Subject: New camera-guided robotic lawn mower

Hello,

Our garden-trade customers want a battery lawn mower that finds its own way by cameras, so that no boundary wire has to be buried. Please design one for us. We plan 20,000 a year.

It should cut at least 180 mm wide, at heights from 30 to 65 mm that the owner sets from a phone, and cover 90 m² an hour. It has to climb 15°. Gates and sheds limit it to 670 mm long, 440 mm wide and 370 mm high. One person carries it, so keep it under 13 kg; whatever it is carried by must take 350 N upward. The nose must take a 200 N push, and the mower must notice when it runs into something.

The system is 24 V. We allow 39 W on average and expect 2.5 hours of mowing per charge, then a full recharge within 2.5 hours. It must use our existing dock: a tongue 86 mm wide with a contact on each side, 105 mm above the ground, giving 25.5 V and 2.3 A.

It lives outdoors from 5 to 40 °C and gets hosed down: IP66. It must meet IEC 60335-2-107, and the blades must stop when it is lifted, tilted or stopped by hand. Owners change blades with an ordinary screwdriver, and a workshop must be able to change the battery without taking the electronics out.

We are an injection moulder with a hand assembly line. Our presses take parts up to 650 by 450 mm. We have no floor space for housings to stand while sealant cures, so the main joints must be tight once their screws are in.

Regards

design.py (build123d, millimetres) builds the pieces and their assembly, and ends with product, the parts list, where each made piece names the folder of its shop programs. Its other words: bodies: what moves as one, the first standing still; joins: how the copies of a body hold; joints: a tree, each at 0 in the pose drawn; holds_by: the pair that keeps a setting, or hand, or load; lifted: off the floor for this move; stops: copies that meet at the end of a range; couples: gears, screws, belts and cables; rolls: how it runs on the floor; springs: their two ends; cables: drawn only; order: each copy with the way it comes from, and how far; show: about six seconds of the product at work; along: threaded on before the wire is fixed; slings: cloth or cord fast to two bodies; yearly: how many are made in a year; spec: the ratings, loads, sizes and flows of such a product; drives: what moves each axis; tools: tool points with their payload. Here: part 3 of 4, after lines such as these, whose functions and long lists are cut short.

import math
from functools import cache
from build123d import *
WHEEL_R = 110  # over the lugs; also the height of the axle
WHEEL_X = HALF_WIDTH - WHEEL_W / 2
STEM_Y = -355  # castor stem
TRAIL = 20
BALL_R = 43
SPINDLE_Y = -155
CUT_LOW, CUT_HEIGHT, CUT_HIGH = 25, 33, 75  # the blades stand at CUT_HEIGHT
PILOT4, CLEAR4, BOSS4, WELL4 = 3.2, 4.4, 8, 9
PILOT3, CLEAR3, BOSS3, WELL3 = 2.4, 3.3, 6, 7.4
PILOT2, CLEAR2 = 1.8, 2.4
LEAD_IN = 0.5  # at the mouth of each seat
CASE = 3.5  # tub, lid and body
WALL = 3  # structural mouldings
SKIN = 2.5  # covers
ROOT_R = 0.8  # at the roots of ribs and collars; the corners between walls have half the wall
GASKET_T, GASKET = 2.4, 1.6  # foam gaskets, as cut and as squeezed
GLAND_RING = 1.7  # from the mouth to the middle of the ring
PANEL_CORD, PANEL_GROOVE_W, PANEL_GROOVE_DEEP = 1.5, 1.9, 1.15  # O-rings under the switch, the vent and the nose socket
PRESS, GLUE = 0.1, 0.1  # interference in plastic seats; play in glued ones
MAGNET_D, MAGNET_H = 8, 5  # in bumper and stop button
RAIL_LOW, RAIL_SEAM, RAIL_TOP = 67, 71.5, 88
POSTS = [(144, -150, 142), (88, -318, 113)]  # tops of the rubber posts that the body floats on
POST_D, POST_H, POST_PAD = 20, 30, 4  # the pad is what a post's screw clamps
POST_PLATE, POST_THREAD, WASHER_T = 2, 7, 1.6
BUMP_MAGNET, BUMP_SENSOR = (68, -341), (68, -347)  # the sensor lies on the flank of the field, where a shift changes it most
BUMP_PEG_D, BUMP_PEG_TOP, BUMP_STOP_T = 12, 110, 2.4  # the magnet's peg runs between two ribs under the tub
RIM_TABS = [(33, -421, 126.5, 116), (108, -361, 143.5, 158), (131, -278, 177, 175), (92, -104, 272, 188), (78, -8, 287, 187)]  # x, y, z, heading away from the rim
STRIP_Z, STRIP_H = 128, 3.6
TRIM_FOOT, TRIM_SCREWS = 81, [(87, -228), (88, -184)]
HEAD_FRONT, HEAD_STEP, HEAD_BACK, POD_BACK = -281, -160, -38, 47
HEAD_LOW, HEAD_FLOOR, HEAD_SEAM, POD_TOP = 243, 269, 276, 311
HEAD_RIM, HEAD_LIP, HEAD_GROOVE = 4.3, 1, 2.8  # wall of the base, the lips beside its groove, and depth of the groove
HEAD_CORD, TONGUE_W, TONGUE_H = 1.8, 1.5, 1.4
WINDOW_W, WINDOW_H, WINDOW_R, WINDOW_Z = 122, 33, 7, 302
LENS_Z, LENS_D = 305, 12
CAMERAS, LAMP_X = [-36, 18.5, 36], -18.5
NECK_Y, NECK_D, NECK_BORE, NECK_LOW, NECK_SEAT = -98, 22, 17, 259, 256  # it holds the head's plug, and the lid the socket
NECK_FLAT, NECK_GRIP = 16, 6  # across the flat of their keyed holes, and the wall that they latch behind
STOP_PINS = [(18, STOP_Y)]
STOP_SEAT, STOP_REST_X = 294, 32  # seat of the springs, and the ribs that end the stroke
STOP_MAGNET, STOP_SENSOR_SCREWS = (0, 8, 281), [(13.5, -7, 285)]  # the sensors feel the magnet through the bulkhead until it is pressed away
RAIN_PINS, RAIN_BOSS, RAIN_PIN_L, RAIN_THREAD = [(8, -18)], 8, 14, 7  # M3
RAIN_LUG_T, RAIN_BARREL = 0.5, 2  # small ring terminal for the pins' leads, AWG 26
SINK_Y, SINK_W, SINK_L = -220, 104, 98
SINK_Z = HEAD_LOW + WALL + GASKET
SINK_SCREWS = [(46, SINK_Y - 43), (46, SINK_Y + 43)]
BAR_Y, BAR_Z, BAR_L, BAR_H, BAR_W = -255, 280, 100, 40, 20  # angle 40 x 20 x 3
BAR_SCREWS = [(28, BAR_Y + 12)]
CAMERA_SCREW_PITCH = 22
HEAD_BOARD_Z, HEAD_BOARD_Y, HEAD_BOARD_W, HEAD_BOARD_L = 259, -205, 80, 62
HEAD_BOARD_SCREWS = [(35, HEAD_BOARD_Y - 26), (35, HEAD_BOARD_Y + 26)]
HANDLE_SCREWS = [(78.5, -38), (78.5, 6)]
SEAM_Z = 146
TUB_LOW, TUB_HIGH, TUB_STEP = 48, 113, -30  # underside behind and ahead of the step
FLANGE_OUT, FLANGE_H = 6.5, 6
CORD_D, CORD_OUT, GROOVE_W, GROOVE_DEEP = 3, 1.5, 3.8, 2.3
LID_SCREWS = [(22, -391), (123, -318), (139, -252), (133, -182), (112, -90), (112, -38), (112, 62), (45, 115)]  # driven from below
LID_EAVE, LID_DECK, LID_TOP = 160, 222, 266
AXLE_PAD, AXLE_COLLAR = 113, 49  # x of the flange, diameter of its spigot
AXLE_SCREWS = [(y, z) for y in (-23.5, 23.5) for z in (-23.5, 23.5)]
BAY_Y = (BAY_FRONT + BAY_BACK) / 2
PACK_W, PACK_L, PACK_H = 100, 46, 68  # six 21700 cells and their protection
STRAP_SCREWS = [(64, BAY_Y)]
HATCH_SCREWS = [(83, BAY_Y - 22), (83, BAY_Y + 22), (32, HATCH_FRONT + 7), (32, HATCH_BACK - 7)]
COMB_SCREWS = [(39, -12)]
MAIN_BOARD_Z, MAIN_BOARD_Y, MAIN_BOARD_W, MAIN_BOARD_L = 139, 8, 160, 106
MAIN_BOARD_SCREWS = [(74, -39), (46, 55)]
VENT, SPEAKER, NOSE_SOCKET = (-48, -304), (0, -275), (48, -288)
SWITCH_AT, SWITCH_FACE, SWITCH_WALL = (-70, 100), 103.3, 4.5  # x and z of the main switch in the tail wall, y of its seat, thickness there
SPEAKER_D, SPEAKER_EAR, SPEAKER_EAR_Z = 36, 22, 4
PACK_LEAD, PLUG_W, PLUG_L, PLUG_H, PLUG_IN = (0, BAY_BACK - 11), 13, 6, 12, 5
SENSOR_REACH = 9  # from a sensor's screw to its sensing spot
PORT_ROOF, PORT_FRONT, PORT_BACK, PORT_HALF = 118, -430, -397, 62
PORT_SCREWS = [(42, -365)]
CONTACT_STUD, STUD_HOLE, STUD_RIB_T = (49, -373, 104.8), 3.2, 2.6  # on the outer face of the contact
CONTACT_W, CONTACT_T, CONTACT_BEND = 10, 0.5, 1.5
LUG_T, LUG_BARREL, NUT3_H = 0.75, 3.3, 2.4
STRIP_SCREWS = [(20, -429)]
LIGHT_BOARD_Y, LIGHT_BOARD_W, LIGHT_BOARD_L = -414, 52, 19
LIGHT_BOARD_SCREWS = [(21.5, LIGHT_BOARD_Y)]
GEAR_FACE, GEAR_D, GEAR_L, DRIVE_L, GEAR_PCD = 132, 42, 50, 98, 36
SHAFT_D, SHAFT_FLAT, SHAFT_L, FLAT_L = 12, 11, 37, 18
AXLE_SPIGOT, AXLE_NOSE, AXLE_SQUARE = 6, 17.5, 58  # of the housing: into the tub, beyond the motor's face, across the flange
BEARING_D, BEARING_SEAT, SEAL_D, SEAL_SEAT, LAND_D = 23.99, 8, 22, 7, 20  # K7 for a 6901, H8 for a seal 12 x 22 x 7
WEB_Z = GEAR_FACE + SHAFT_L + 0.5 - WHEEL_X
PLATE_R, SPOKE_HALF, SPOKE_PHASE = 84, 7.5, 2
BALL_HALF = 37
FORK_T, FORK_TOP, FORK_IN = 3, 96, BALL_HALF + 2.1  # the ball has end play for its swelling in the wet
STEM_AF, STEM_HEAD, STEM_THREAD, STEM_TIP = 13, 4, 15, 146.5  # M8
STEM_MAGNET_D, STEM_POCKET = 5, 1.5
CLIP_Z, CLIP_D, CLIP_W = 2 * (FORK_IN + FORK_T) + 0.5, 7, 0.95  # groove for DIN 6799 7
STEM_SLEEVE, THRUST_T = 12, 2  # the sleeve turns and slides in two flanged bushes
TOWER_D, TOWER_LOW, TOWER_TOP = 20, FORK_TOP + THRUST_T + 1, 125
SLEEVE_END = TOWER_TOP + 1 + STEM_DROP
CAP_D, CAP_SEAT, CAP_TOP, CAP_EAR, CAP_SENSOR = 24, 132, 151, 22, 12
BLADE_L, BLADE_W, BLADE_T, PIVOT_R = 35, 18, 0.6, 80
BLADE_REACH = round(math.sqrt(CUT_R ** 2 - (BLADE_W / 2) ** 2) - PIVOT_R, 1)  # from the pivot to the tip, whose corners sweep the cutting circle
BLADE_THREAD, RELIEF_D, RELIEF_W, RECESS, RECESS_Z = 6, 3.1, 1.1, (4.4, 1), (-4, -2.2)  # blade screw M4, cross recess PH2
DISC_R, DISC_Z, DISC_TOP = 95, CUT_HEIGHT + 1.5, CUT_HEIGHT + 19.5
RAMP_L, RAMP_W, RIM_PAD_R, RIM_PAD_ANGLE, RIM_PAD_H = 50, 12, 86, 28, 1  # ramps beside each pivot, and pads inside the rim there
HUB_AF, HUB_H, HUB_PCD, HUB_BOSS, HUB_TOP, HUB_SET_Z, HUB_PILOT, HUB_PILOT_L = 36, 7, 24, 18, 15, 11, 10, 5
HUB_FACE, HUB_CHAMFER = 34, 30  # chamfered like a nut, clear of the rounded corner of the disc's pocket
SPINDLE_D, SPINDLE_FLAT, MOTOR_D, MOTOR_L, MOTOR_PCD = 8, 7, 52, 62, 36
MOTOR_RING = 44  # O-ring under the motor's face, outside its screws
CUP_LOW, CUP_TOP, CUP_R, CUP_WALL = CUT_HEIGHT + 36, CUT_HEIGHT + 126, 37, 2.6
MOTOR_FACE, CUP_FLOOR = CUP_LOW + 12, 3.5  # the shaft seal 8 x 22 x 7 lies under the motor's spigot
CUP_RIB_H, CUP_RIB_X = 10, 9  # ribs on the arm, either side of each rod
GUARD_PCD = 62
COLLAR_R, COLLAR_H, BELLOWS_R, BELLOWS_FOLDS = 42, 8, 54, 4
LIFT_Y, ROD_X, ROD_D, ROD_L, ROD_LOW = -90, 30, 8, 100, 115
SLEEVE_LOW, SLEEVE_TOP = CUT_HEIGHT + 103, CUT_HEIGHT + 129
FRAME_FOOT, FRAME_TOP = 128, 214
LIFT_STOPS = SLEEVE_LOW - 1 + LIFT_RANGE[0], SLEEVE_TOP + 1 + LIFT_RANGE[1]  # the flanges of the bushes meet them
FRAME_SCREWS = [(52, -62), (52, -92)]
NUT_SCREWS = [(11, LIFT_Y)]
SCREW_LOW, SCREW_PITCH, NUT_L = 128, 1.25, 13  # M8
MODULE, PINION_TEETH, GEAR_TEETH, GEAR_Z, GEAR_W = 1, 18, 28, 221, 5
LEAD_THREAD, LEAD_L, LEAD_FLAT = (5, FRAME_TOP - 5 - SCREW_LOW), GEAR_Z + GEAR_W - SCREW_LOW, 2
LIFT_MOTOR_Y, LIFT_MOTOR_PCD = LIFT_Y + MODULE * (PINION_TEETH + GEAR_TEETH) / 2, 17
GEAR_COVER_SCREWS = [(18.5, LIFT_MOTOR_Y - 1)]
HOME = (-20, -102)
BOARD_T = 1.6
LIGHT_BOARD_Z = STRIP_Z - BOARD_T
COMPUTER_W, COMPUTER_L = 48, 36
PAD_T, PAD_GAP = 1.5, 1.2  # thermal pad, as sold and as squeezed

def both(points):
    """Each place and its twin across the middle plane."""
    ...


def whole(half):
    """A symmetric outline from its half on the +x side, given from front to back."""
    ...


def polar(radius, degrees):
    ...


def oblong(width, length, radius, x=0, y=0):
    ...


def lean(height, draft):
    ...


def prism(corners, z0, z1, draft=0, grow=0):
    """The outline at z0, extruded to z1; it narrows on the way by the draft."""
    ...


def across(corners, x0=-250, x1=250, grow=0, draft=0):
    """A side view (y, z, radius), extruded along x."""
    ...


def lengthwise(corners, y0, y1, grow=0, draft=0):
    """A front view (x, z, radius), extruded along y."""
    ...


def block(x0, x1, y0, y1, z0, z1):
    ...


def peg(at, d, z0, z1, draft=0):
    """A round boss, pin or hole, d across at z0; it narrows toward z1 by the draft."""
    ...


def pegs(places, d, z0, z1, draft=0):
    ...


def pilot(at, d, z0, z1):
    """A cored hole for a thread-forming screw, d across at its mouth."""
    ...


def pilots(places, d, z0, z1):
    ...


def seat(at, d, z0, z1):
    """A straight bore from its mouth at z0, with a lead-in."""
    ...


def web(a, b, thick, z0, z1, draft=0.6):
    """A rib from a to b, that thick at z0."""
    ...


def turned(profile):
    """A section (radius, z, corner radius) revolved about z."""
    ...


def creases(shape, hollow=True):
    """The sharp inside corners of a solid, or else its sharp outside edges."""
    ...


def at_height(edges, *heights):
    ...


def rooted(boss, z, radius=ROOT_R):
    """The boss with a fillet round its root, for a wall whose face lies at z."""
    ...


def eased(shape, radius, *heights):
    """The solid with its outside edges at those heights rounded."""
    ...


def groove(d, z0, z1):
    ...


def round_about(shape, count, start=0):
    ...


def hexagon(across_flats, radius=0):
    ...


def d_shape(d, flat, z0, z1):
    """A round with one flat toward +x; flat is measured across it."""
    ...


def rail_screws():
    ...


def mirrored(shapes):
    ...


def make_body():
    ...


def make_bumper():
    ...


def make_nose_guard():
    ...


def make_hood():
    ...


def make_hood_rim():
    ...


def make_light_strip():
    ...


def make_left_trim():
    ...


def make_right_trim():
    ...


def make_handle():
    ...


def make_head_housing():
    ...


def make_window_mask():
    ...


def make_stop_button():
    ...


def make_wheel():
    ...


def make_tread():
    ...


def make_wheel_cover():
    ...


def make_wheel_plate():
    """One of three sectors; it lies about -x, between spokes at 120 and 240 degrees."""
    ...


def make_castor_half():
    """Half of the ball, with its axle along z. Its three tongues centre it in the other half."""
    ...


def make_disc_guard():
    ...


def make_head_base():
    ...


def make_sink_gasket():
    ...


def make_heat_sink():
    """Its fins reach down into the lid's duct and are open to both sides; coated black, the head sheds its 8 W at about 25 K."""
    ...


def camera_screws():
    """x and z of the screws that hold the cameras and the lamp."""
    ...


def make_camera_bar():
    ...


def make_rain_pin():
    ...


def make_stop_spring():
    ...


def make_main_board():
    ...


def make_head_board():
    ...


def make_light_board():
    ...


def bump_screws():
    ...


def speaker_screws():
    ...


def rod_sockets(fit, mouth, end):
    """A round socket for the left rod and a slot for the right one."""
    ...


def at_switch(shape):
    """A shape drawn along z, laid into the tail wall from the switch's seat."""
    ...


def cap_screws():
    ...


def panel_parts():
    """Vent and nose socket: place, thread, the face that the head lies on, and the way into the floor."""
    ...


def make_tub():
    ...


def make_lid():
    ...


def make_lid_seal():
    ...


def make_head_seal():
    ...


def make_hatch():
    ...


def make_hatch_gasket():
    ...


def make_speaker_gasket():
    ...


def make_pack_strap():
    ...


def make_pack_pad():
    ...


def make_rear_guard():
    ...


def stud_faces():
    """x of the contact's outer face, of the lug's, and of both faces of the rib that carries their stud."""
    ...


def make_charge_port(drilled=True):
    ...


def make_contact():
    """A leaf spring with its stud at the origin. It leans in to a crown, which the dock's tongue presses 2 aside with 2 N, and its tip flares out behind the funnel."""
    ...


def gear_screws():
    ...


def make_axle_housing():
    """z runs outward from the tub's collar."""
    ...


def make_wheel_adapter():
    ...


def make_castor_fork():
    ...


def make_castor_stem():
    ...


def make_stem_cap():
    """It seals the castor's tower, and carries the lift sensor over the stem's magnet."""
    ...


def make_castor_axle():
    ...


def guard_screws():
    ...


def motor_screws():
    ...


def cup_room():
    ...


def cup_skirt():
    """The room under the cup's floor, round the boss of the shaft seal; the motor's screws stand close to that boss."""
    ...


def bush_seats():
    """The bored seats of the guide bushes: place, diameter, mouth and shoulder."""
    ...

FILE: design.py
def make_motor_cup():
    """The carriage of the lift, about the spindle."""
    under, crest, arm, ring_r = CUP_TOP - WALL, CUP_TOP + CUP_RIB_H, LIFT_Y - SPINDLE_Y, MOTOR_RING / 2 + 1
    rods, nut, home = both([(ROD_X, arm)]), [(x, arm) for x, _ in both(NUT_SCREWS)], (HOME[0], HOME[1] - SPINDLE_Y)
    plate = whole([(ROD_X + 11, 0), (ROD_X + 11, arm + 9, 5)])
    with BuildPart() as cup:
        add([peg((0, 0), 2 * CUP_R, under, CUP_LOW, 0.6), peg((0, 0), 2 * COLLAR_R + 5, under, CUP_TOP), prism(plate, under, CUP_TOP)])
        add(turned([(COLLAR_R, under), (COLLAR_R, under - COLLAR_H), (COLLAR_R - 2.2, under - COLLAR_H), (COLLAR_R - 2.5, under)]))
        add(peg((0, 0), 2 * CUP_R, CUP_TOP, crest, 0.6))
        fillet([edge for edge in creases(cup.part) if edge.bounding_box().max.X < COLLAR_R - 1 and edge.is_closed], 1.2)
        add(pegs(rods, 15.4, under, SLEEVE_LOW, 0.8) + pegs(nut, BOSS3, under, under - 6, 1))
        fillet(at_height(creases(cup.part), under), ROOT_R)
        for boss in [prism(oblong(2 * CUP_RIB_X, 15, 3, *at), CUP_TOP, SLEEVE_TOP, 0.8) for at in rods] + [peg(home, 9.6, CUP_TOP, CUP_TOP + 10, 1)]:
            add(rooted(boss, CUP_TOP, 1.2))
        add(rooted(web((0, 30), (0, arm - 10), 2.2, CUP_TOP, CUP_TOP + 6), CUP_TOP))
        ribs = [web((ROD_X - CUP_RIB_X, 26), (ROD_X - CUP_RIB_X, arm + 7), 2.2, CUP_TOP, crest), web((CUP_R - 2.5, 8), (ROD_X + CUP_RIB_X + 0.4, arm + 4), 2.2, CUP_TOP, crest)]
        add(mirrored([rooted(rib, CUP_TOP) & prism(plate, CUP_TOP, crest + 1) for rib in ribs]))
        add(cup_room().fuse(peg((0, 0), 2 * (CUP_R - CUP_WALL), CUP_TOP, crest, -1)), mode=Mode.SUBTRACT)
        add(turned([(ring_r + side * 1.35, MOTOR_FACE - deep) for side, deep in ((-1, 0), (-1, 1.5), (1, 1.5), (1, 0))]), mode=Mode.SUBTRACT)  # O-ring
        floor, boss = MOTOR_FACE - CUP_FLOOR, [(GUARD_PCD / 2 - 3.8, side * 3.8, 3.6) for side in (1, -1)] + [(CUP_R - 2.4, side * 3.8) for side in (-1, 1)]
        add(cup_skirt(), mode=Mode.SUBTRACT)
        add(round_about(prism(boss, MOTOR_FACE, MOTOR_FACE + 2.5, 1), 4) + round_about(prism(boss, floor, CUP_LOW, 1), 4))  # for the guard's screws
        add(pilots(guard_screws(), PILOT4, CUP_LOW, CUP_LOW + 12) + pegs(motor_screws(), 4.5, floor, MOTOR_FACE) + [seat((0, 0), 22.1, MOTOR_FACE, floor)], mode=Mode.SUBTRACT)
        add([peg((0, 0), SEAL_D - 0.04, floor, CUP_LOW + 1.2), peg((0, 0), SEAL_D - 5, CUP_LOW, CUP_LOW + 1.2)], mode=Mode.SUBTRACT)  # shaft seal
        add([seat(*size) for size in bush_seats()] + pegs(rods, 9.3, SLEEVE_TOP, SLEEVE_LOW, 1), mode=Mode.SUBTRACT)
        add(pilots(nut, PILOT3, CUP_TOP, under - 5) + [peg((0, arm), 13.2, under, CUP_TOP)], mode=Mode.SUBTRACT)
        add([seat(home, 6 + GLUE, CUP_TOP + 10, CUP_TOP + 7), peg(home, 4.8, CUP_TOP + 7, CUP_TOP, 1)], mode=Mode.SUBTRACT)  # magnet
    return cup.part


def bellows_wall():
    """The inside of the bellows' section, from below."""
    low, high = TUB_HIGH + CASE + COLLAR_H, CUP_TOP - WALL - COLLAR_H
    pitch = (high - low) / BELLOWS_FOLDS
    cuff = COLLAR_R - 0.85  # stretched over the collars, and squeezed to 2 by the bands
    mouth = COLLAR_R + 0.4  # both ends flare, over the rounded roots of the collars
    line = [(mouth, low - COLLAR_H), (cuff, low - COLLAR_H + 1.5)]
    for k in range(BELLOWS_FOLDS):
        line += [(COLLAR_R + 0.6, low + k * pitch - 1.1), (COLLAR_R + 0.6, low + k * pitch + 1.1)] if k else [(cuff, low + 1.1)]
        line += [(BELLOWS_R - 1.2, low + (k + 0.5) * pitch - 0.3), (BELLOWS_R - 1.2, low + (k + 0.5) * pitch + 0.3)]
    return [*line, (cuff, high - 1.1), (cuff, high + COLLAR_H - 1.5), (mouth, high + COLLAR_H)]


def make_bellows():
    low, high = TUB_HIGH + CASE + COLLAR_H, CUP_TOP - WALL - COLLAR_H
    pitch = (high - low) / BELLOWS_FOLDS
    outside = [(COLLAR_R + 2, low - COLLAR_H), (COLLAR_R + 2, low + 0.3)]
    for k in range(BELLOWS_FOLDS):
        outside += [(BELLOWS_R, low + (k + 0.5) * pitch - 1.2), (BELLOWS_R, low + (k + 0.5) * pitch + 1.2), (COLLAR_R + 2, low + (k + 1) * pitch - 0.3)]
        outside += [(COLLAR_R + 2, low + (k + 1) * pitch + 0.3)] if k < BELLOWS_FOLDS - 1 else [(COLLAR_R + 2, high + COLLAR_H)]
    with BuildPart() as bellows:
        add(turned([*outside, *reversed(bellows_wall())]))
    return bellows.part


def frame_plan():
    return whole([(46.5, HOME[1] - 20), (46.5, LIFT_MOTOR_Y + 17.5, 6)])


def frame_front():
    """What lies behind the frame's open front, which leans 3.5 degrees for the mould."""
    front, top = HOME[1] - 6, FRAME_TOP + WALL
    return across([(front - lean(top - FRAME_FOOT, 3.5), FRAME_FOOT), (front, top), (0, top), (0, FRAME_FOOT)])


def frame_room():
    """Inside the lift frame, open to the front, with a notch behind for the motor's lead."""
    room = prism(whole([(46.5, -140), frame_plan()[1]]), FRAME_FOOT, FRAME_TOP, 1, -WALL)
    return (eased(room, WALL / 2, FRAME_TOP) & frame_front()).fuse(lengthwise(whole([(12, FRAME_FOOT), (7, FRAME_FOOT + 44, 4)]), LIFT_MOTOR_Y, LIFT_MOTOR_Y + 30))


def lift_motor_screws():
    return [(x, LIFT_MOTOR_Y + y) for x, y in (polar(LIFT_MOTOR_PCD / 2, 45 + 90 * k) for k in range(4))]


def frame_seat():
    """The bored seat for a 625: place, diameter, mouth and shoulder."""
    return (0, LIFT_Y), 16 - PRESS, FRAME_TOP - 5, FRAME_TOP


def make_lift_frame():
    top, lead, rods, sensor = FRAME_TOP + WALL, (0, LIFT_Y), both([(ROD_X, LIFT_Y)]), (HOME[0] - SENSOR_REACH, HOME[1])
    with BuildPart() as frame:
        add(prism(frame_plan(), FRAME_FOOT, top, 1) & frame_front())
        add(prism(oblong(2 * FRAME_SCREWS[0][0] + 12, 44, 5, 0, (FRAME_SCREWS[0][1] + FRAME_SCREWS[1][1]) / 2), FRAME_FOOT, FRAME_FOOT + WALL))
        fillet(at_height(creases(frame.part), FRAME_FOOT + WALL), WALL / 2)
        add(frame_room(), mode=Mode.SUBTRACT)
        add(pegs(rods, ROD_D + 5.5, FRAME_TOP, LIFT_STOPS[1], 1) + [peg(lead, 21, FRAME_TOP, FRAME_TOP - 5, 1), peg(sensor, BOSS3, FRAME_TOP, FRAME_TOP - 5, 1)])
        add(pegs(both(GEAR_COVER_SCREWS), BOSS3, FRAME_TOP, FRAME_TOP - 7, 1))
        fillet(at_height(creases(frame.part), FRAME_TOP), ROOT_R)
        add(pilots(both(GEAR_COVER_SCREWS), PILOT3, top, FRAME_TOP - 5.5), mode=Mode.SUBTRACT)
        add([*rod_sockets(0.05, LIFT_STOPS[1], ROD_LOW + ROD_L + 0.2), seat(*frame_seat()), peg(lead, 12, FRAME_TOP, top), pilot(sensor, PILOT2, top, FRAME_TOP - 4)], mode=Mode.SUBTRACT)
        add([seat((0, LIFT_MOTOR_Y), 12.1, FRAME_TOP, top), *pegs(lift_motor_screws(), 2.8, FRAME_TOP, top), *pegs(both(FRAME_SCREWS), CLEAR4, FRAME_FOOT, FRAME_FOOT + WALL)], mode=Mode.SUBTRACT)
    return frame.part

def gear_room(grow=0):
    """The room round gear and pinion."""
    low, top = FRAME_TOP + WALL, GEAR_Z + GEAR_W + 0.5 + grow
    return peg((0, LIFT_Y), MODULE * (GEAR_TEETH + 2) + 2 + 2 * grow, low, top, 1).fuse(peg((0, LIFT_MOTOR_Y), LIFT_MOTOR_PCD + 6.4 + 2 * grow, low, top, 1))


def make_gear_cover():
    """It keeps both gears on their flats, and the cables out of their teeth."""
    low, (x, y) = FRAME_TOP + WALL, GEAR_COVER_SCREWS[0]
    with BuildPart() as cover:
        add([gear_room(1.6), prism(oblong(2 * x + 8, 8, 3, 0, y), low, low + SKIN)])
        add([gear_room(), *pegs(both(GEAR_COVER_SCREWS), CLEAR3, low, low + SKIN)], mode=Mode.SUBTRACT)
    return cover.part


def lead_section(thread_r=4, journal_r=2.5):
    """M8 between two journals for 625 bearings."""
    (low, top), end, edge = LEAD_THREAD, LEAD_L, journal_r - 2.2
    thread = [(3.3, low), (thread_r, low + thread_r - 3.3), (thread_r, top + 3.3 - thread_r), (3.3, top)]
    return [(0, 0), (2.2, 0), (journal_r, edge), (journal_r, low), *thread, (journal_r, top), (journal_r, end - edge), (2.2, end), (0, end)]


def make_lead_screw():
    with BuildPart() as screw:
        add(turned(lead_section()))
        add(block(LEAD_FLAT, 4, -4, 4, LEAD_L - GEAR_W, LEAD_L), mode=Mode.SUBTRACT)  # for the gear
    return screw.part


def make_lift_nut():
    with BuildPart() as nut:
        with BuildSketch():
            SlotOverall(2 * NUT_SCREWS[0][0] + 9, 15)
            with Locations([(x, 0) for x, _ in both(NUT_SCREWS)]):
                Circle(CLEAR3 / 2, mode=Mode.SUBTRACT)
        extrude(amount=WALL)
        add(peg((0, 0), 13, 0, -NUT_L, 0.5))
        with Locations((0, 0, WALL)):
            Hole(8 / 2)  # M8
    return nut.part


def spur_gear(teeth, bore, flat):
    """Involute teeth at 20 degrees, with 0.15 of backlash in the pair, and a tooth on +x."""
    pitch_r = MODULE * teeth / 2
    base, tip, root = pitch_r * math.cos(math.radians(20)), pitch_r + MODULE, pitch_r - 1.25 * MODULE
    involute = lambda r: math.degrees(math.tan(a := math.acos(min(base / r, 1))) - a)
    half = lambda r: 90 / teeth - math.degrees(0.04 / pitch_r) + involute(pitch_r) - involute(r)
    radii = [max(base, root + 0.1) + (tip - max(base, root + 0.1)) * k / 4 for k in range(5)]
    with BuildPart() as gear:
        with BuildSketch():
            with BuildLine():
                for k in range(teeth):
                    at, following = 360 * k / teeth, 360 * (k + 1) / teeth
                    for side in (-1, 1):
                        Spline([polar(r, at + side * half(r)) for r in radii])
                        Line(polar(root, at + side * half(radii[0])), polar(radii[0], at + side * half(radii[0])))
                    ThreePointArc(polar(tip, at - half(tip)), polar(tip, at), polar(tip, at + half(tip)))
                    ThreePointArc(polar(root, at + half(radii[0])), polar(root, (at + following) / 2), polar(root, following - half(radii[0])))
            make_face()
        extrude(amount=GEAR_W)
        add([d_shape(bore, flat, 0, GEAR_W), turned([(bore / 2 + 1.8, GEAR_W), (bore / 2 + 1.9, SKIN), (root - 2.1, SKIN), (root - 2, GEAR_W)])], mode=Mode.SUBTRACT)
    return gear.part


def make_lift_pinion():
    return spur_gear(PINION_TEETH, 3.94, 3.44)


def make_lift_gear():
    return spur_gear(GEAR_TEETH, 4.94, 4.44)


def hub_screws():
    return [polar(HUB_PCD / 2, 60 + 120 * k) for k in range(3)]


def make_disc_hub():
    with BuildPart() as hub:
        with BuildSketch():
            RegularPolygon(HUB_AF / 2, 6, major_radius=False)
        extrude(amount=HUB_H)
        add(turned([(HUB_FACE / 2, 0), (HUB_FACE / 2 + 5, 0), (HUB_FACE / 2 + 5, lean(5, HUB_CHAMFER))]), mode=Mode.SUBTRACT)
        add(turned([(0, -HUB_PILOT_L), (HUB_PILOT / 2 - LEAD_IN, -HUB_PILOT_L), (HUB_PILOT / 2, LEAD_IN - HUB_PILOT_L), (HUB_PILOT / 2, 0),
                    (HUB_BOSS / 2, 0), (HUB_BOSS / 2, HUB_TOP - LEAD_IN), (HUB_BOSS / 2 - LEAD_IN, HUB_TOP), (0, HUB_TOP)]))
        add([seat((0, 0), SPINDLE_D + 0.02, HUB_TOP, 0.6), turned([(0, -2.34), (3.9, 0), (3.9, 1), (0, 1)])], mode=Mode.SUBTRACT)  # reamed, over the drill's point
        add(pegs(hub_screws(), 4, 0, HUB_H), mode=Mode.SUBTRACT)  # M4
        add(Pos(0, 0, HUB_SET_Z) * Rot(0, 90, 0) * peg((0, 0), 4, 0, HUB_BOSS), mode=Mode.SUBTRACT)  # M4 set screw
    return hub.part


def pivots():
    return [(*polar(PIVOT_R, angle), angle) for angle in (-90, 30, 150)]


def make_disc():
    plate, crown = DISC_Z + 1, DISC_TOP - SKIN
    section = [(0, crown), (29, crown, 4), (57, plate, 6), (DISC_R, plate, 2), (DISC_R - 0.1, plate + 6), (DISC_R - 2.2, plate + 6), (DISC_R - 2.5, plate + SKIN, 0.6),
               (57.6, plate + SKIN, 4), (29.6, DISC_TOP, 6), (0, DISC_TOP)]
    with BuildPart() as disc:
        add(turned(section))
        add(prism(hexagon(HUB_AF + 5, 3), DISC_TOP, DISC_TOP + 6, 1))
        fillet(creases(disc.part), SKIN / 2)
        add([eased(prism(hexagon(HUB_AF + 0.2), DISC_TOP, DISC_TOP + 6, -0.5), ROOT_R, DISC_TOP), peg((0, 0), HUB_PILOT + 0.2, crown, DISC_TOP)], mode=Mode.SUBTRACT)
        add(pegs(pivots(), 20, plate, DISC_Z, 30) + pegs(pivots(), 10, plate + SKIN, DISC_Z + 6, 1))
        add([Rot(0, 0, angle) * web((PIVOT_R, -18), (PIVOT_R, 18), 1.8, plate + SKIN, DISC_Z + 5.5) for _, _, angle in pivots()])
        ramp = prism([(PIVOT_R - 8, -RAMP_L / 2, 0.8), (PIVOT_R - 6 + RAMP_W / 2, 0, 30), (PIVOT_R - 8, RAMP_L / 2, 0.8), (PIVOT_R - 6 - RAMP_W / 2, 0, 30)], plate, DISC_Z + 0.2)
        sector = prism([(0, 0), polar(2 * DISC_R, -RIM_PAD_ANGLE), polar(2 * DISC_R, RIM_PAD_ANGLE)], plate + 1, plate + SKIN + RIM_PAD_H)
        pad = (sector & peg((0, 0), 2 * DISC_R - 3, plate, DISC_TOP)) - peg((0, 0), 2 * RIM_PAD_R, plate, DISC_TOP)
        add([Rot(0, 0, angle) * shape for _, _, angle in pivots() for shape in (ramp, pad)])
        add(pegs(pivots(), 5 - 0.08, DISC_Z, DISC_Z + 6) + pegs(hub_screws(), 4.5, crown, DISC_TOP), mode=Mode.SUBTRACT)  # inserts M4
    return disc.part


def make_blade():
    """It swings about the origin; both long edges are ground."""
    half, bevel = BLADE_W / 2, (BLADE_T - 0.1) / math.tan(math.radians(20))
    with BuildPart() as blade:
        with BuildSketch(Plane.YZ.offset(BLADE_REACH - BLADE_L)):
            Polygon((-half, 0), (half, 0), (half, 0.1), (half - bevel, BLADE_T), (bevel - half, BLADE_T), (-half, 0.1), align=None)
        extrude(amount=BLADE_L)
        with Locations((0, 0, BLADE_T)):
            Hole(5.3 / 2)
    return blade.part


def cross(span, width):
    a, b = span / 2, width / 2
    return [p for k in range(4) for p in (tuple(Vector(x, y).rotate(Axis.Z, 90 * k))[:2] for x, y in ((a, -b), (a, b), (b, b)))]


def blade_screw_section(thread_r=2):
    """The shoulder ends at z = 0, and the M4 thread points up."""
    return [(0, -4), (4.4, -4, 1.2), (4.4, -1.6), (2.5, -1.6), (2.5, 0), (thread_r, 0), (thread_r, BLADE_THREAD + 1.5 - thread_r), (1.5, BLADE_THREAD), (0, BLADE_THREAD)]


def make_blade_screw():
    with BuildPart() as screw:
        add(turned(blade_screw_section()))
        add([groove(RELIEF_D, 0, RELIEF_W), prism(cross(*RECESS), *RECESS_Z)], mode=Mode.SUBTRACT)
    return screw.part


# ---- Bought parts, drawn to their outer sizes

def pan_screw(d, length, head_d, head_h, point=0.12):
    tip = d * point
    with BuildPart() as screw:
        add(turned([(0, -length), (max(d / 2 - tip, 0.1 * d), -length), (d / 2, tip - length), (d / 2, 0), (head_d / 2, 0), (head_d / 2, head_h * 0.55), (head_d / 3, head_h), (0, head_h)]))
        add(prism(cross(head_d * 0.55, head_d * 0.13), head_h * 0.4, head_h), mode=Mode.SUBTRACT)
    return screw.part


@cache
def make_tapping_screw(d, length):
    return pan_screw(d, length, 1.9 * d, 0.83 * d, 0.8)


@cache
def make_pan_screw(d, length):  # ISO 7045
    return pan_screw(d, length, *{2: (4, 1.6), 2.5: (5, 2.1), 3: (5.6, 2.4), 4: (8, 3.1)}[d])


@cache
def make_button_screw(d, length):  # ISO 7380
    head_d, head_h, key = {4: (7.6, 2.2, 2.5), 6: (10.5, 3.3, 4)}[d]
    with BuildPart() as screw:
        add(turned([(0, -length), (0.4 * d, -length), (d / 2, 0.1 * d - length), (d / 2, 0), (head_d / 2, 0), (head_d / 2, 0.15 * head_h), (0.42 * head_d, 0.55 * head_h), (0.24 * head_d, head_h), (0, head_h)]))
        add(prism(hexagon(key), head_h * 0.35, head_h), mode=Mode.SUBTRACT)
    return screw.part


def make_set_screw():  # ISO 4026 M4x5
    with BuildPart() as screw:
        add(turned([(0, -5), (1.5, -5), (2, -4.5), (2, 0), (0, 0)]))
        add(prism(hexagon(2), -2, 0), mode=Mode.SUBTRACT)
    return screw.part


def make_ring(bore, outside, height):
    """Washers, spacers, bands and the rings of ball bearings."""
    with BuildPart() as part:
        with BuildSketch():
            Circle(outside / 2)
            Circle(bore / 2, mode=Mode.SUBTRACT)
        extrude(amount=height)
    return part.part


def make_insert():
    with BuildPart() as insert:
        add(peg((0, 0), 5, 0, -6))
        Hole(4 / 2)
    return insert.part


def make_bearing(bore, outside, width, split):
    return make_ring(bore, split, width), make_ring(split + 0.1, outside, width)


def make_nut(d, across_flats, height, collar=0):
    with BuildPart() as nut:
        with BuildSketch():
            RegularPolygon(across_flats / 2, 6, major_radius=False)
        extrude(amount=height)
        if collar:
            add(peg((0, 0), across_flats - 0.8, height, height + collar, 20))
        add(peg((0, 0), d, 0, height + collar), mode=Mode.SUBTRACT)
    return nut.part


def make_e_clip():  # DIN 6799 7
    with BuildPart() as clip:
        with BuildSketch():
            Circle(14 / 2)
            Circle(7 / 2, mode=Mode.SUBTRACT)
            Polygon((0, -2.8), (7, -3.6), (7, 3.6), (0, 2.8), align=None, mode=Mode.SUBTRACT)
        extrude(amount=0.9)
    return clip.part


def make_round(d, height):
    """Magnets."""
    with BuildPart() as part:
        Cylinder(d / 2, height, align=(Align.CENTER, Align.CENTER, Align.MIN))
        chamfer(part.edges().filter_by(GeomType.CIRCLE), 0.2)
    return part.part


def make_guide_rod():  # ISO 2338
    with BuildPart() as rod:
        Cylinder(ROD_D / 2, ROD_L, align=(Align.CENTER, Align.CENTER, Align.MIN))
        chamfer(rod.edges().filter_by(GeomType.CIRCLE), 0.8)
    return rod.part


def make_o_ring(bore, cord):
    with BuildPart() as seal:
        Torus((bore + cord) / 2, cord / 2)
    return seal.part


def make_bush(bore=8, length=10, flange=15):
    """A flanged plain bush with a wall of 1, as it is in an H7 seat; the flange stands on z = 0."""
    r, end = bore / 2, 1 - length
    with BuildPart() as bush:
        add(turned([(r + 0.02, 1), (r + 0.02, end), (r + 0.7, end), (r + 1, end + 0.8), (r + 1, 0), (flange / 2, 0), (flange / 2, 1)]))
    return bush.part


def make_shaft_seal(d):
    """d x 22 x 7, with a dust lip; the air side lies on z = 0."""
    lips = [(d / 2 + out, z) for out, z in ((2.1, 2), (2.5, 6.2), (1.6, 6.7), (0, 5), (1.4, 2), (1.4, 1.3), (0, 0.7), (0, 0.3), (1.5, 0))]
    with BuildPart() as seal:
        add(turned([(10.7, 0), (11, 0.7), (11, 6.3), (10.7, 7), (9.7, 7), (9.6, 2), *lips]))
    return seal.part


def make_nose_socket():
    """An M12 panel socket: its flange lies on z = 0, and its M16 thread points down."""
    with BuildPart() as socket:
        add(turned([(0, -1), (6, -1), (6, -10), (8, -10), (8, 0), (11, 0), (11, 3), (6.5, 3), (6.5, 9), (0, 9)]))
    return socket.part


def make_nose_plug():
    """An angled M12 plug: its coupling screw lies on z = 0, and its cable leaves toward -y."""
    with BuildPart() as plug:
        add(turned([(0, 7), (6, 7), (6, 0), (7.5, 0), (7.5, -8), (6, -8), (6, -25, 2), (0, -25)]))
        add(Pos(0, 0, -19) * Rot(90, 0, 0) * peg((0, 0), 10, 0, 24, 3))
    return plug.part


def make_neck_coupling(plug):
    """Half of the coupling that closes as the head is set on; the faces meet on z = 0, and the body points up, with a latch on each side."""
    flange, r = (NECK_LOW - NECK_SEAT) / 2, NECK_BORE / 2 - 0.3
    catch = flange + NECK_GRIP + 0.05
    latch = across([(r - 0.8, flange), (r, flange), (r, catch), (r + 0.7, catch), (r + 0.7, catch + 0.3), (r - 0.2, catch + 2), (r - 0.8, catch + 2)], -1.5, 1.5)
    with BuildPart() as half:
        add([peg((0, 0), NECK_D - 2, 0, flange), d_shape(NECK_BORE - 0.2, NECK_FLAT - 0.2, flange, flange + NECK_GRIP)])
        add(round_about(block(-2, 2, r - 1.8, NECK_BORE, flange, catch), 2), mode=Mode.SUBTRACT)
        add(round_about(latch, 2))
        add(peg((0, 0), 10, 0, -5, 5) if plug else peg((0, 0), 10.4, 0, 5.5, 5), mode=Mode.ADD if plug else Mode.SUBTRACT)
    return half.part


def make_lug(thick, barrel):
    """A ring terminal M3; its barrel points to +x."""
    with BuildPart() as lug:
        add([peg((0, 0), 5.7, 0, thick), block(0, 4.8, 0.25 - barrel / 2, barrel / 2 - 0.25, 0, thick), Pos(4.2, 0, barrel / 2) * Rot(0, 90, 0) * peg((0, 0), barrel, 0, 4.8)])
        add(peg((0, 0), 3.2, 0, thick), mode=Mode.SUBTRACT)
    return lug.part


def make_post_foot():
    """The lower steel plate of a rubber buffer, with its nut; it moves with the shell."""
    with BuildPart() as foot:
        add([peg((0, 0), POST_D, 0, POST_PLATE), peg((0, 0), 10, 0, POST_THREAD)])
        Hole(6 / 2)  # M6
    return foot.part


def make_post():
    """The rubber of a buffer; its upper plate is drawn as one with it."""
    with BuildPart() as post:
        add(peg((0, 0), POST_D, POST_PLATE, POST_H))
        add([peg((0, 0), 10, 0, POST_THREAD), peg((0, 0), 6, POST_H, POST_H - POST_THREAD)], mode=Mode.SUBTRACT)
    return post.part


def motor_case(steps, spigot, shaft, holes, thread):
    """The face lies on z = 0 and the case runs down in steps (diameter, to); spigot: diameter, height."""
    with BuildPart() as case:
        add([peg((0, 0), d, 0, -to) for d, to in steps] + [peg((0, 0), spigot[0], 0, spigot[1])])
        add([peg((0, 0), shaft + 0.06, -12, 0), peg((0, 0), (shaft + spigot[0]) / 2, 0, spigot[1]), *pegs(holes, thread, 0, -2 * thread)], mode=Mode.SUBTRACT)
    return case.part


def motor_shaft(d, length, flat, flat_length, tapped=0, land=0):
    """The flat ends by land short of the tip."""
    with BuildPart() as shaft:
        add(turned([(0, -11.9), (d / 2, -11.9), (d / 2, length - 0.4), (d / 2 - 0.4, length), (0, length)]))
        add(block(flat - d / 2, d, -d, d, length - land - flat_length, length - land), mode=Mode.SUBTRACT)
        if tapped:
            add(peg((0, 0), tapped, length, length - 14), mode=Mode.SUBTRACT)
    return shaft.part


def make_wheel_motor():
    return motor_case([(GEAR_D, GEAR_L), (GEAR_D - 1.5, DRIVE_L - 8), (GEAR_D - 4, DRIVE_L)], (23.95, 2), SHAFT_D, gear_screws(), 3)


def make_wheel_shaft():
    return motor_shaft(SHAFT_D, SHAFT_L, SHAFT_FLAT, FLAT_L, 6)


def make_blade_motor():
    return motor_case([(MOTOR_D, MOTOR_L - 6), (MOTOR_D - 4, MOTOR_L)], (22, 3.5), SPINDLE_D, motor_screws(), 4)


def make_blade_shaft():
    """The hub's set screw stands in a closed flat, so the disc can't slide off."""
    return motor_shaft(SPINDLE_D, MOTOR_FACE - DISC_TOP - 1, SPINDLE_FLAT, 4.4, land=HUB_SET_Z - 1 - 2.2)


def make_lift_motor():
    return motor_case([(22, 22), (21.6, 55)], (12, 2), 4, [(x, y - LIFT_MOTOR_Y) for x, y in lift_motor_screws()], 2.5)


def make_lift_shaft():
    return motor_shaft(4, GEAR_Z + GEAR_W - FRAME_TOP, 3.5, GEAR_W)


def make_pack():
    with BuildPart() as pack:
        add(prism(oblong(PACK_W, PACK_L, 4), 0, PACK_H))
        add(prism(oblong(PLUG_W - 0.04, PLUG_L - 0.04, 0, 0, PACK_LEAD[1] - BAY_Y), PACK_H - PLUG_IN, PACK_H), mode=Mode.SUBTRACT)  # socket
    return pack.part


def make_plug():
    with BuildPart() as plug:
        add(prism(oblong(PLUG_W, PLUG_L, 0), 0, PLUG_IN + PLUG_H))
        add(peg((0, 0), 4.6, 1, PLUG_IN + PLUG_H), mode=Mode.SUBTRACT)  # for the lead
    return plug.part


def make_sensor():
    """A potted Hall sensor: its screw is at the origin, its sensing spot toward +x."""
    with BuildPart() as sensor:
        add([prism(oblong(SENSOR_REACH + 8, 8, 1, SENSOR_REACH / 2), 0, 1.5), prism(oblong(9, 8, 1, SENSOR_REACH - 0.5), 0, 3.5)])
        Hole(CLEAR2 / 2)
    return sensor.part


def make_panel_part(thread, head_d, head_h, length):
    """The main switch and the vent: a head under z = 0 and a threaded barrel above it."""
    with BuildPart() as part:
        add(turned([(0, -head_h), (thread / 2 - 2, -head_h), (thread / 2 - 2, 0.4 - head_h), (head_d / 2, 0.4 - head_h, 0.8), (head_d / 2, 0), (thread / 2, 0), (thread / 2, length), (0, length)]))
    return part.part


def make_speaker():
    with BuildPart() as speaker:
        with BuildSketch(Plane.XY.offset(SPEAKER_EAR_Z)):
            SlotOverall(2 * SPEAKER_EAR + 8, 8)
            with Locations(both([(SPEAKER_EAR, 0)])):
                Circle(CLEAR2 / 2, mode=Mode.SUBTRACT)
        extrude(amount=1.5)
        add(turned([(0, 1.2), (15.6, 1.2), (15.6, 0), (SPEAKER_D / 2, 0), (SPEAKER_D / 2, 3), (14.5, 4.5), (8, 4.5), (8, 7), (0, 7)]))
    return speaker.part


def make_camera(lamp=False):
    """A board with its lens; the back lies on z = 0."""
    with BuildPart() as camera:
        add([prism(oblong(16, CAMERA_SCREW_PITCH + 6, 1), 0, 1.2), prism(oblong(14, 14, 1), 0, 7), peg((0, 0), LENS_D - 0.6, 0, 20.5)])
        add([peg((0, 0), 8.5, 20.5, 19.3, 45), *pegs([(0, side * CAMERA_SCREW_PITCH / 2) for side in (1, -1)], 2.2, 0, 1.2)], mode=Mode.SUBTRACT)
        add(peg((0, 0), 2.5 if lamp else 5, 19.3, 20.1, 30))
    return camera.part


def make_slab(width, length, height):
    """The computer module, its thermal pad and the aerial."""
    with BuildPart() as slab:
        Box(width, length, height, align=(Align.CENTER, Align.CENTER, Align.MIN))
    return slab.part


# ---- Places

OVER = Rot(180, 0, 0)
AXLES = [Pos(0, 0, WHEEL_R) * Rot(0, angle, 0) for angle in (90, -90)]  # left, right
BALL_AT = (0, STEM_Y + TRAIL, BALL_R)
BALL_AXLES = [Pos(BALL_AT) * Rot(0, angle, 0) for angle in (90, -90)]
STEM, SPINDLE, LEAD, PINION = (Pos(0, y, 0) for y in (STEM_Y, SPINDLE_Y, LIFT_Y, LIFT_MOTOR_Y))
FLOOR = TUB_HIGH + CASE
SINK_TOP = SINK_Z + WALL
SQUEEZE = (GASKET_T - GASKET) / 2
AERIAL = (0, HEAD_STEP + 8, HEAD_FLOOR + WALL)
NECK = Pos(0, NECK_Y, (NECK_LOW + NECK_SEAT) / 2)
RAIN_LUG = POD_TOP - RAIN_BOSS
RAIN_LEAD = RAIN_LUG - RAIN_BARREL / 2


def from_above(places, z=None):
    return [Pos(p[0], p[1], p[2] if z is None else z) for p in places]


def from_below(places, z=None):
    return [place * OVER for place in from_above(places, z)]


def on_wheels(x, places=((0, 0),)):
    return [axle * place for axle in AXLES for place in from_above(places, x)]


def facing_front(x, y, z):
    return Pos(x, y, z) * Rot(90, 0, 0)


def on_studs(x):
    """On both contacts' studs, at that distance from the middle: z outward, x to the tail."""
    return [Location(Plane((side * x, *CONTACT_STUD[1:]), x_dir=(0, 1, 0), z_dir=(side, 0, 0))) for side in (1, -1)]


def pointing_out(places, z):
    """Right and left of the middle, each with its +x turned outward."""
    return [Pos(x, y, z) * Rot(0, 0, 0 if x > 0 else 180) for x, y, *_ in places]


if __name__ == "__main__":
    wheel_motor, wheel_shaft, axle_housing, adapter = make_wheel_motor(), make_wheel_shaft(), make_axle_housing(), make_wheel_adapter()
    wheel, tread, cover, plate = make_wheel(), make_tread(), make_wheel_cover(), make_wheel_plate()
    axle_inner, axle_outer = make_bearing(12, 24, 6, 15.8)
    lead_inner, lead_outer = make_bearing(5, 16, 5, 8.5)
    axle_ring, shaft_seal, washer = make_o_ring(AXLE_COLLAR, 2), make_shaft_seal(SHAFT_D), make_ring(6.4, 18, WASHER_T)
    castor_half, bush, rod, post, post_foot = make_castor_half(), make_bush(), make_guide_rod(), make_post(), make_post_foot()
    band, insert, blade, blade_screw = make_ring(2 * COLLAR_R + 4, 2 * COLLAR_R + 5.2, 6), make_insert(), make_blade(), make_blade_screw()
    magnet, sensor, contact, camera, rain_pin, spring = make_round(6, 3), make_sensor(), make_contact(), make_camera(), make_rain_pin(), make_stop_spring()
    vent_ring, socket_ring = (Pos(*at, face + way * PANEL_GROOVE_DEEP / 2) * make_o_ring(d, PANEL_CORD) for at, d, face, way in panel_parts())
    big_magnet, stem_bush, lug, nut3 = make_round(MAGNET_D, MAGNET_H), make_bush(STEM_SLEEVE, 9, 20), make_lug(LUG_T, LUG_BARREL), make_nut(3, 5.5, NUT3_H)
    screw = make_tapping_screw
    rods, lead_bearings = both([(ROD_X, LIFT_Y)]), (SCREW_LOW, FRAME_TOP - 5)

    assembly = Compound(children=[
        # chassis
        Pos() * make_tub(),  # Tub-1
        Pos(0, 0, SEAM_Z - GROOVE_DEEP / 2) * make_lid_seal(),  # Lid seal-1
        Pos() * make_lid(),  # Lid-1
        *[place * screw(3.9, 16) for place in from_below(both(LID_SCREWS), SEAM_Z - FLANGE_H)],  # Lid screw
        Pos(0, BAY_Y, TUB_LOW) * make_pack(),  # Battery-1
        Pos(*PACK_LEAD, TUB_LOW + PACK_H - PLUG_IN) * make_plug(),  # Battery plug-1
        Pos(0, BAY_Y, TUB_LOW + PACK_H - 1) * make_pack_pad(),  # Battery pad-1
        Pos(0, BAY_Y, TUB_LOW - 1.5) * make_pack_strap(),  # Battery strap-1
        *[place * screw(3.9, 13) for place in from_below(both(STRAP_SCREWS), TUB_LOW - 1.5)],  # Strap screw
        Pos(0, 0, TUB_LOW - GASKET - SQUEEZE) * make_hatch_gasket(),  # Hatch gasket-1
        Pos() * make_hatch(),  # Hatch-1
        *[place * screw(3.9, 16) for place in from_below(both(HATCH_SCREWS), TUB_LOW - GASKET - WALL)],  # Hatch screw
        Pos() * make_rear_guard(),  # Rear guard-1
        *[place * screw(3.9, 13) for place in from_below(both(COMB_SCREWS), TUB_LOW - WALL)],  # Rear guard screw
        Pos(0, MAIN_BOARD_Y, MAIN_BOARD_Z) * make_main_board(),  # Main board-1
        *[place * screw(2.9, 9.5) for place in from_above(both(MAIN_BOARD_SCREWS), MAIN_BOARD_Z + BOARD_T)],  # Main board screw
        at_switch(make_panel_part(16, 22, 5, 24)),  # Main switch-1
        at_switch(Pos(0, 0, SWITCH_WALL) * make_nut(16, 19, 3)),  # Switch nut-1
        Pos(*VENT, TUB_HIGH) * make_panel_part(12, 17, 5, 9),  # Vent-1
        Pos(*VENT, FLOOR) * make_nut(12, 15, 3),  # Vent nut-1
        Pos(*SPEAKER, FLOOR - SQUEEZE) * make_speaker_gasket(),  # Speaker gasket-1
        Pos(*SPEAKER, FLOOR + GASKET) * make_speaker(),  # Speaker-1
        *[place * screw(2.2, 6.5) for place in from_above(speaker_screws(), FLOOR + GASKET + SPEAKER_EAR_Z + 1.5)],  # Speaker screw
        Pos(*NOSE_SOCKET, FLOOR) * make_nose_socket(),  # Nose socket-1
        Pos(*NOSE_SOCKET, TUB_HIGH - 3) * make_nut(16, 19, 3),  # Socket nut-1
        Pos(*NOSE_SOCKET, FLOOR - 10) * make_nose_plug(),  # Nose plug-1
        at_switch(Pos(0, 0, PANEL_GROOVE_DEEP / 2) * make_o_ring(16, PANEL_CORD)),  # Switch O-ring-1
        vent_ring,  # Vent O-ring-1
        socket_ring,  # Socket O-ring-1
        *[place * sensor for place in pointing_out(bump_screws(), FLOOR + 4)],  # Bump sensor
        *[place * screw(2.2, 6.5) for place in from_above(bump_screws(), FLOOR + 5.5)],  # Bump sensor screw
        # charging port and light
        Pos() * make_charge_port(),  # Charge port-1
        *[place * screw(3.9, 13) for place in from_below(both(PORT_SCREWS), TUB_HIGH - WALL)],  # Port screw
        *[place * Rot(0, 0, 90) * Rot(0, 180, 0) * contact for place in on_studs(stud_faces()[0])],  # Contact
        *[place * OVER * make_pan_screw(3, 12) for place in on_studs(stud_faces()[0] - CONTACT_T)],  # Contact screw
        *[place * lug for place in on_studs(stud_faces()[0])],  # Contact lug
        *[place * nut3 for place in on_studs(stud_faces()[1])],  # Lug nut
        *[place * make_nut(3, 5.5, 2.6, 1.4) for place in on_studs(stud_faces()[3])],  # Stud nut
        Pos(0, LIGHT_BOARD_Y, LIGHT_BOARD_Z) * make_light_board(),  # Light board-1
        *[place * screw(2.9, 9.5) for place in from_above(both(LIGHT_BOARD_SCREWS), LIGHT_BOARD_Z + BOARD_T)],  # Light board screw
        Pos() * make_light_strip(),  # Light strip-1
        *[place * screw(2.9, 9.5) for place in from_below(both(STRIP_SCREWS), STRIP_Z)],  # Strip screw
        # drive
        *[place * wheel_motor for place in on_wheels(GEAR_FACE)],  # Wheel motor
        *[place * wheel_shaft for place in on_wheels(GEAR_FACE)],  # Wheel shaft
        *[place * axle_housing for place in on_wheels(AXLE_PAD)],  # Axle housing
        *[place * make_pan_screw(3, 8) for place in on_wheels(GEAR_FACE + CASE, gear_screws())],  # Gearbox screw
        *[place * screw(3.9, 13) for place in on_wheels(AXLE_PAD + CASE, AXLE_SCREWS)],  # Axle screw
        *[place * axle_ring for place in on_wheels(AXLE_PAD - GLAND_RING)],  # Axle O-ring
        *[place * axle_inner for place in on_wheels(GEAR_FACE + 2)],  # Axle bearing inner
        *[place * axle_outer for place in on_wheels(GEAR_FACE + 2)],  # Axle bearing outer
        *[place * OVER * shaft_seal for place in on_wheels(GEAR_FACE + AXLE_NOSE)],  # Shaft seal
        *[place * adapter for place in on_wheels(GEAR_FACE + SHAFT_L - FLAT_L)],  # Wheel adapter
        *[place * wheel for place in on_wheels(WHEEL_X)],  # Wheel
        *[place * tread for place in on_wheels(WHEEL_X)],  # Tread
        *[place * washer for place in on_wheels(WHEEL_X + WEB_Z + WALL)],  # Wheel washer
        *[place * make_button_screw(6, 16) for place in on_wheels(WHEEL_X + WEB_Z + WALL + WASHER_T)],  # Wheel screw
        *[place * cover for place in on_wheels(WHEEL_X)],  # Wheel cover
        *[place * Rot(0, 0, SPOKE_PHASE + 120 * k) * plate for place in on_wheels(WHEEL_X) for k in range(3)],  # Wheel plate
        # castor
        *[STEM * place * stem_bush for place in (Pos(0, 0, TOWER_LOW) * OVER, Pos(0, 0, TOWER_TOP))],  # Stem bush
        STEM * Pos(0, 0, FORK_TOP) * make_ring(8.4, 24, THRUST_T),  # Thrust washer-1
        STEM * Pos(0, 0, FORK_TOP + THRUST_T) * make_ring(8.1, STEM_SLEEVE - 0.03, SLEEVE_END - FORK_TOP - THRUST_T),  # Stem sleeve-1
        STEM * Pos(0, 0, SLEEVE_END) * make_ring(8.4, 16, 1.6),  # Stem washer-1
        STEM * make_castor_fork(),  # Castor fork-1
        STEM * Pos(0, 0, FORK_TOP - FORK_T) * make_castor_stem(),  # Castor stem-1
        STEM * Pos(0, 0, SLEEVE_END + 1.6) * make_nut(8, 13, 6.8, 2.4),  # Stem nut-1
        STEM * Pos(0, 0, STEM_TIP - STEM_POCKET) * make_round(STEM_MAGNET_D, 3),  # Stem magnet-1
        STEM * Pos(0, 0, CAP_SEAT - GLAND_RING) * make_o_ring(CAP_D, 2),  # Cap O-ring-1
        STEM * make_stem_cap(),  # Stem cap-1
        *[place * screw(2.9, 13) for place in from_above(cap_screws(), CAP_SEAT + WALL)],  # Cap screw
        STEM * Pos(0, CAP_SENSOR, CAP_TOP) * Rot(0, 0, -90) * sensor,  # Lift sensor-1
        STEM * Pos(0, CAP_SENSOR, CAP_TOP + 1.5) * screw(2.2, 6.5),  # Lift sensor screw-1
        *[axle * castor_half for axle in BALL_AXLES],  # Castor half
        *[axle * Pos(0, 0, BALL_HALF) * bush for axle in BALL_AXLES],  # Castor bush
        BALL_AXLES[0] * Pos(0, 0, -FORK_IN - FORK_T) * make_castor_axle(),  # Castor axle-1
        BALL_AXLES[0] * Pos(0, 0, CLIP_Z + 0.02 - FORK_IN - FORK_T) * make_e_clip(),  # Axle clip-1
        # lift
        *[place * rod for place in from_above(rods, ROD_LOW)],  # Guide rod
        Pos() * make_lift_frame(),  # Lift frame-1
        *[place * screw(3.9, 13) for place in from_above(both(FRAME_SCREWS), FRAME_FOOT + WALL)],  # Frame screw
        *[LEAD * Pos(0, 0, z) * lead_inner for z in lead_bearings],  # Lead bearing inner
        *[LEAD * Pos(0, 0, z) * lead_outer for z in lead_bearings],  # Lead bearing outer
        LEAD * Pos(0, 0, SCREW_LOW) * Rot(0, 0, 90) * make_lead_screw(),  # Lead screw-1
        LEAD * Pos(0, 0, GEAR_Z) * Rot(0, 0, 90) * make_lift_gear(),  # Lift gear-1
        PINION * Pos(0, 0, FRAME_TOP) * make_lift_motor(),  # Lift motor-1
        PINION * Pos(0, 0, FRAME_TOP) * Rot(0, 0, 180 / PINION_TEETH - 90) * make_lift_shaft(),  # Lift shaft-1
        PINION * Pos(0, 0, GEAR_Z) * Rot(0, 0, 180 / PINION_TEETH - 90) * make_lift_pinion(),  # Lift pinion-1
        *[place * make_pan_screw(2.5, 6) for place in from_above(lift_motor_screws(), FRAME_TOP + WALL)],  # Lift motor screw
        Pos() * make_gear_cover(),  # Gear cover-1
        *[place * screw(2.9, 9.5) for place in from_above(both(GEAR_COVER_SCREWS), FRAME_TOP + WALL + SKIN)],  # Gear cover screw
        Pos(HOME[0] - SENSOR_REACH, HOME[1], FRAME_TOP + WALL) * sensor,  # Home sensor-1
        Pos(HOME[0] - SENSOR_REACH, HOME[1], FRAME_TOP + WALL + 1.5) * screw(2.2, 6.5),  # Home sensor screw-1
        SPINDLE * make_motor_cup(),  # Motor cup-1
        *[place * bush for place in from_above(rods, SLEEVE_TOP) + from_below(rods, SLEEVE_LOW)],  # Guide bush
        LEAD * Pos(0, 0, CUP_TOP) * make_lift_nut(),  # Lift nut-1
        *[place * screw(2.9, 9.5) for place in from_above(both(NUT_SCREWS), CUP_TOP + WALL)],  # Nut screw
        Pos(*HOME, CUP_TOP + 7) * magnet,  # Home magnet-1
        SPINDLE * make_bellows(),  # Bellows-1
        *[SPINDLE * Pos(0, 0, z) * band for z in (FLOOR, CUP_TOP - WALL - 6)],  # Bellows band
        # cutter
        SPINDLE * Pos(0, 0, MOTOR_FACE - 0.75) * make_o_ring(MOTOR_RING, 2),  # Motor O-ring-1
        SPINDLE * Pos(0, 0, CUP_LOW + 1.2) * make_shaft_seal(SPINDLE_D),  # Spindle seal-1
        SPINDLE * Pos(0, 0, MOTOR_FACE) * OVER * make_blade_motor(),  # Blade motor-1
        SPINDLE * Pos(0, 0, MOTOR_FACE) * OVER * make_blade_shaft(),  # Blade shaft-1
        *[SPINDLE * place * make_button_screw(4, 10) for place in from_below(motor_screws(), MOTOR_FACE - CUP_FLOOR)],  # Blade motor screw
        SPINDLE * make_disc_guard(),  # Disc guard-1
        *[SPINDLE * place * screw(3.9, 13) for place in from_below(guard_screws(), CUP_LOW - WALL)],  # Disc guard screw
        SPINDLE * Pos(0, 0, DISC_TOP) * make_disc_hub(),  # Disc hub-1
        SPINDLE * Pos(SPINDLE_FLAT - SPINDLE_D / 2 + 5, 0, DISC_TOP + HUB_SET_Z) * Rot(0, 90, 0) * make_set_screw(),  # Hub set screw-1
        SPINDLE * make_disc(),  # Disc-1
        *[SPINDLE * place * make_pan_screw(4, 8) for place in from_below(hub_screws(), DISC_TOP - SKIN)],  # Disc screw
        *[SPINDLE * place * insert for place in from_below(pivots(), DISC_Z)],  # Disc insert
        *[SPINDLE * Pos(x, y, CUT_HEIGHT) * Rot(0, 0, angle) * blade for x, y, angle in pivots()],  # Blade
        *[SPINDLE * place * blade_screw for place in from_above(pivots(), DISC_Z)],  # Blade screw
        # floating body
        *[Pos(x, y, z - POST_H) * post for x, y, z in both(POSTS)],  # Post
        *[Pos(x, y, z - POST_H) * post_foot for x, y, z in both(POSTS)],  # Post foot
        *[Pos(x, y, z + POST_PAD) * make_button_screw(6, 10) for x, y, z in both(POSTS)],  # Upper post screw

        *[Pos(x, y, z - POST_H - POST_PAD - WASHER_T) * washer for x, y, z in both(POSTS)],  # Post washer
        *[Pos(x, y, z - POST_H - POST_PAD - WASHER_T) * OVER * make_button_screw(6, 12) for x, y, z in both(POSTS)],  # Lower post screw
        Pos() * make_bumper(),  # Bumper-1
        *[place * big_magnet for place in from_above(both([BUMP_MAGNET]), BUMP_PEG_TOP - MAGNET_H)],  # Bumper magnet
        Pos() * make_body(),  # Body-1
        Pos() * make_nose_guard(),  # Nose guard-1
        *[place * screw(3.9, 32) for place in from_below(rail_screws(), RAIL_LOW)],  # Rail screw
        # trim, hood and handle
        Pos() * make_left_trim(),  # Left trim-1
        Pos() * make_right_trim(),  # Right trim-1
        *[place * screw(2.9, 9.5) for place in from_above(both(TRIM_SCREWS), LID_DECK + SKIN)],  # Trim screw
        Pos() * make_handle(),  # Handle-1
        *[place * screw(3.9, 16) for place in from_above(both(HANDLE_SCREWS), LID_TOP + WALL)],  # Handle screw
        Pos() * make_hood(),  # Hood-1
        Pos() * make_hood_rim(),  # Hood rim-1
        *[place * screw(2.9, 9.5) for place in from_below(both(RIM_TABS[1:]))],  # Rim screw
        *[place * screw(2.9, 22) for place in from_below(both(RIM_TABS[:1]), PORT_ROOF - WALL)],  # Hood screw
        # camera head
        Pos(0, NECK_Y, LID_TOP - GLAND_RING) * make_o_ring(NECK_D, 2),  # Neck O-ring-1
        NECK * OVER * make_neck_coupling(plug=False),  # Neck socket-1
        NECK * make_neck_coupling(plug=True),  # Neck plug-1
        Pos() * make_head_base(),  # Head base-1
        Pos(0, SINK_Y, SINK_Z - GASKET - SQUEEZE) * make_sink_gasket(),  # Sink gasket-1
        Pos() * make_heat_sink(),  # Heat sink-1
        *[place * screw(2.9, 9.5) for place in from_above(both(SINK_SCREWS), SINK_TOP)],  # Sink screw
        Pos(0, HEAD_BOARD_Y, SINK_TOP - (PAD_T - PAD_GAP) / 2) * make_slab(40, 30, PAD_T),  # Thermal pad-1
        Pos(0, HEAD_BOARD_Y, SINK_TOP + PAD_GAP) * make_slab(COMPUTER_W, COMPUTER_L, HEAD_BOARD_Z - SINK_TOP - PAD_GAP),  # Computer-1
        Pos(0, HEAD_BOARD_Y, HEAD_BOARD_Z) * make_head_board(),  # Head board-1
        *[place * make_pan_screw(3, 6) for place in from_above(both(HEAD_BOARD_SCREWS), HEAD_BOARD_Z + BOARD_T)],  # Head board screw
        Pos(0, BAR_Y, BAR_Z) * make_camera_bar(),  # Camera bar-1
        *[place * make_pan_screw(3, 8) for place in from_above(both(BAR_SCREWS), BAR_Z + WALL)],  # Bar screw
        *[facing_front(x, BAR_Y, LENS_Z) * camera for x in CAMERAS],  # Camera
        facing_front(LAMP_X, BAR_Y, LENS_Z) * make_camera(lamp=True),  # Lamp-1
        *[facing_front(x, BAR_Y - 1.2, z) * make_pan_screw(2, 4) for x, z in camera_screws()],  # Camera screw
        Pos(AERIAL) * make_slab(60, 10, 1.2),  # Aerial-1
        *[place * Rot(0, 0, 180) * sensor for place in pointing_out(both(STOP_SENSOR_SCREWS), STOP_SENSOR_SCREWS[0][2])],  # Stop sensor
        *[Pos(x, y, z + 1.5) * screw(2.2, 6.5) for x, y, z in both(STOP_SENSOR_SCREWS)],  # Stop sensor screw
        *[place * spring for place in from_above(both(STOP_PINS), STOP_SEAT)],  # Stop spring
        Pos() * make_stop_button(),  # Stop button-1
        Pos(STOP_MAGNET) * big_magnet,  # Stop magnet-1
        Pos(0, 0, HEAD_SEAM - (HEAD_GROOVE + TONGUE_H) / 2) * make_head_seal(),  # Head seal-1
        Pos() * make_head_housing(),  # Head housing-1
        facing_front(0, HEAD_FRONT + 3, WINDOW_Z) * make_window_mask(),  # Window mask-1
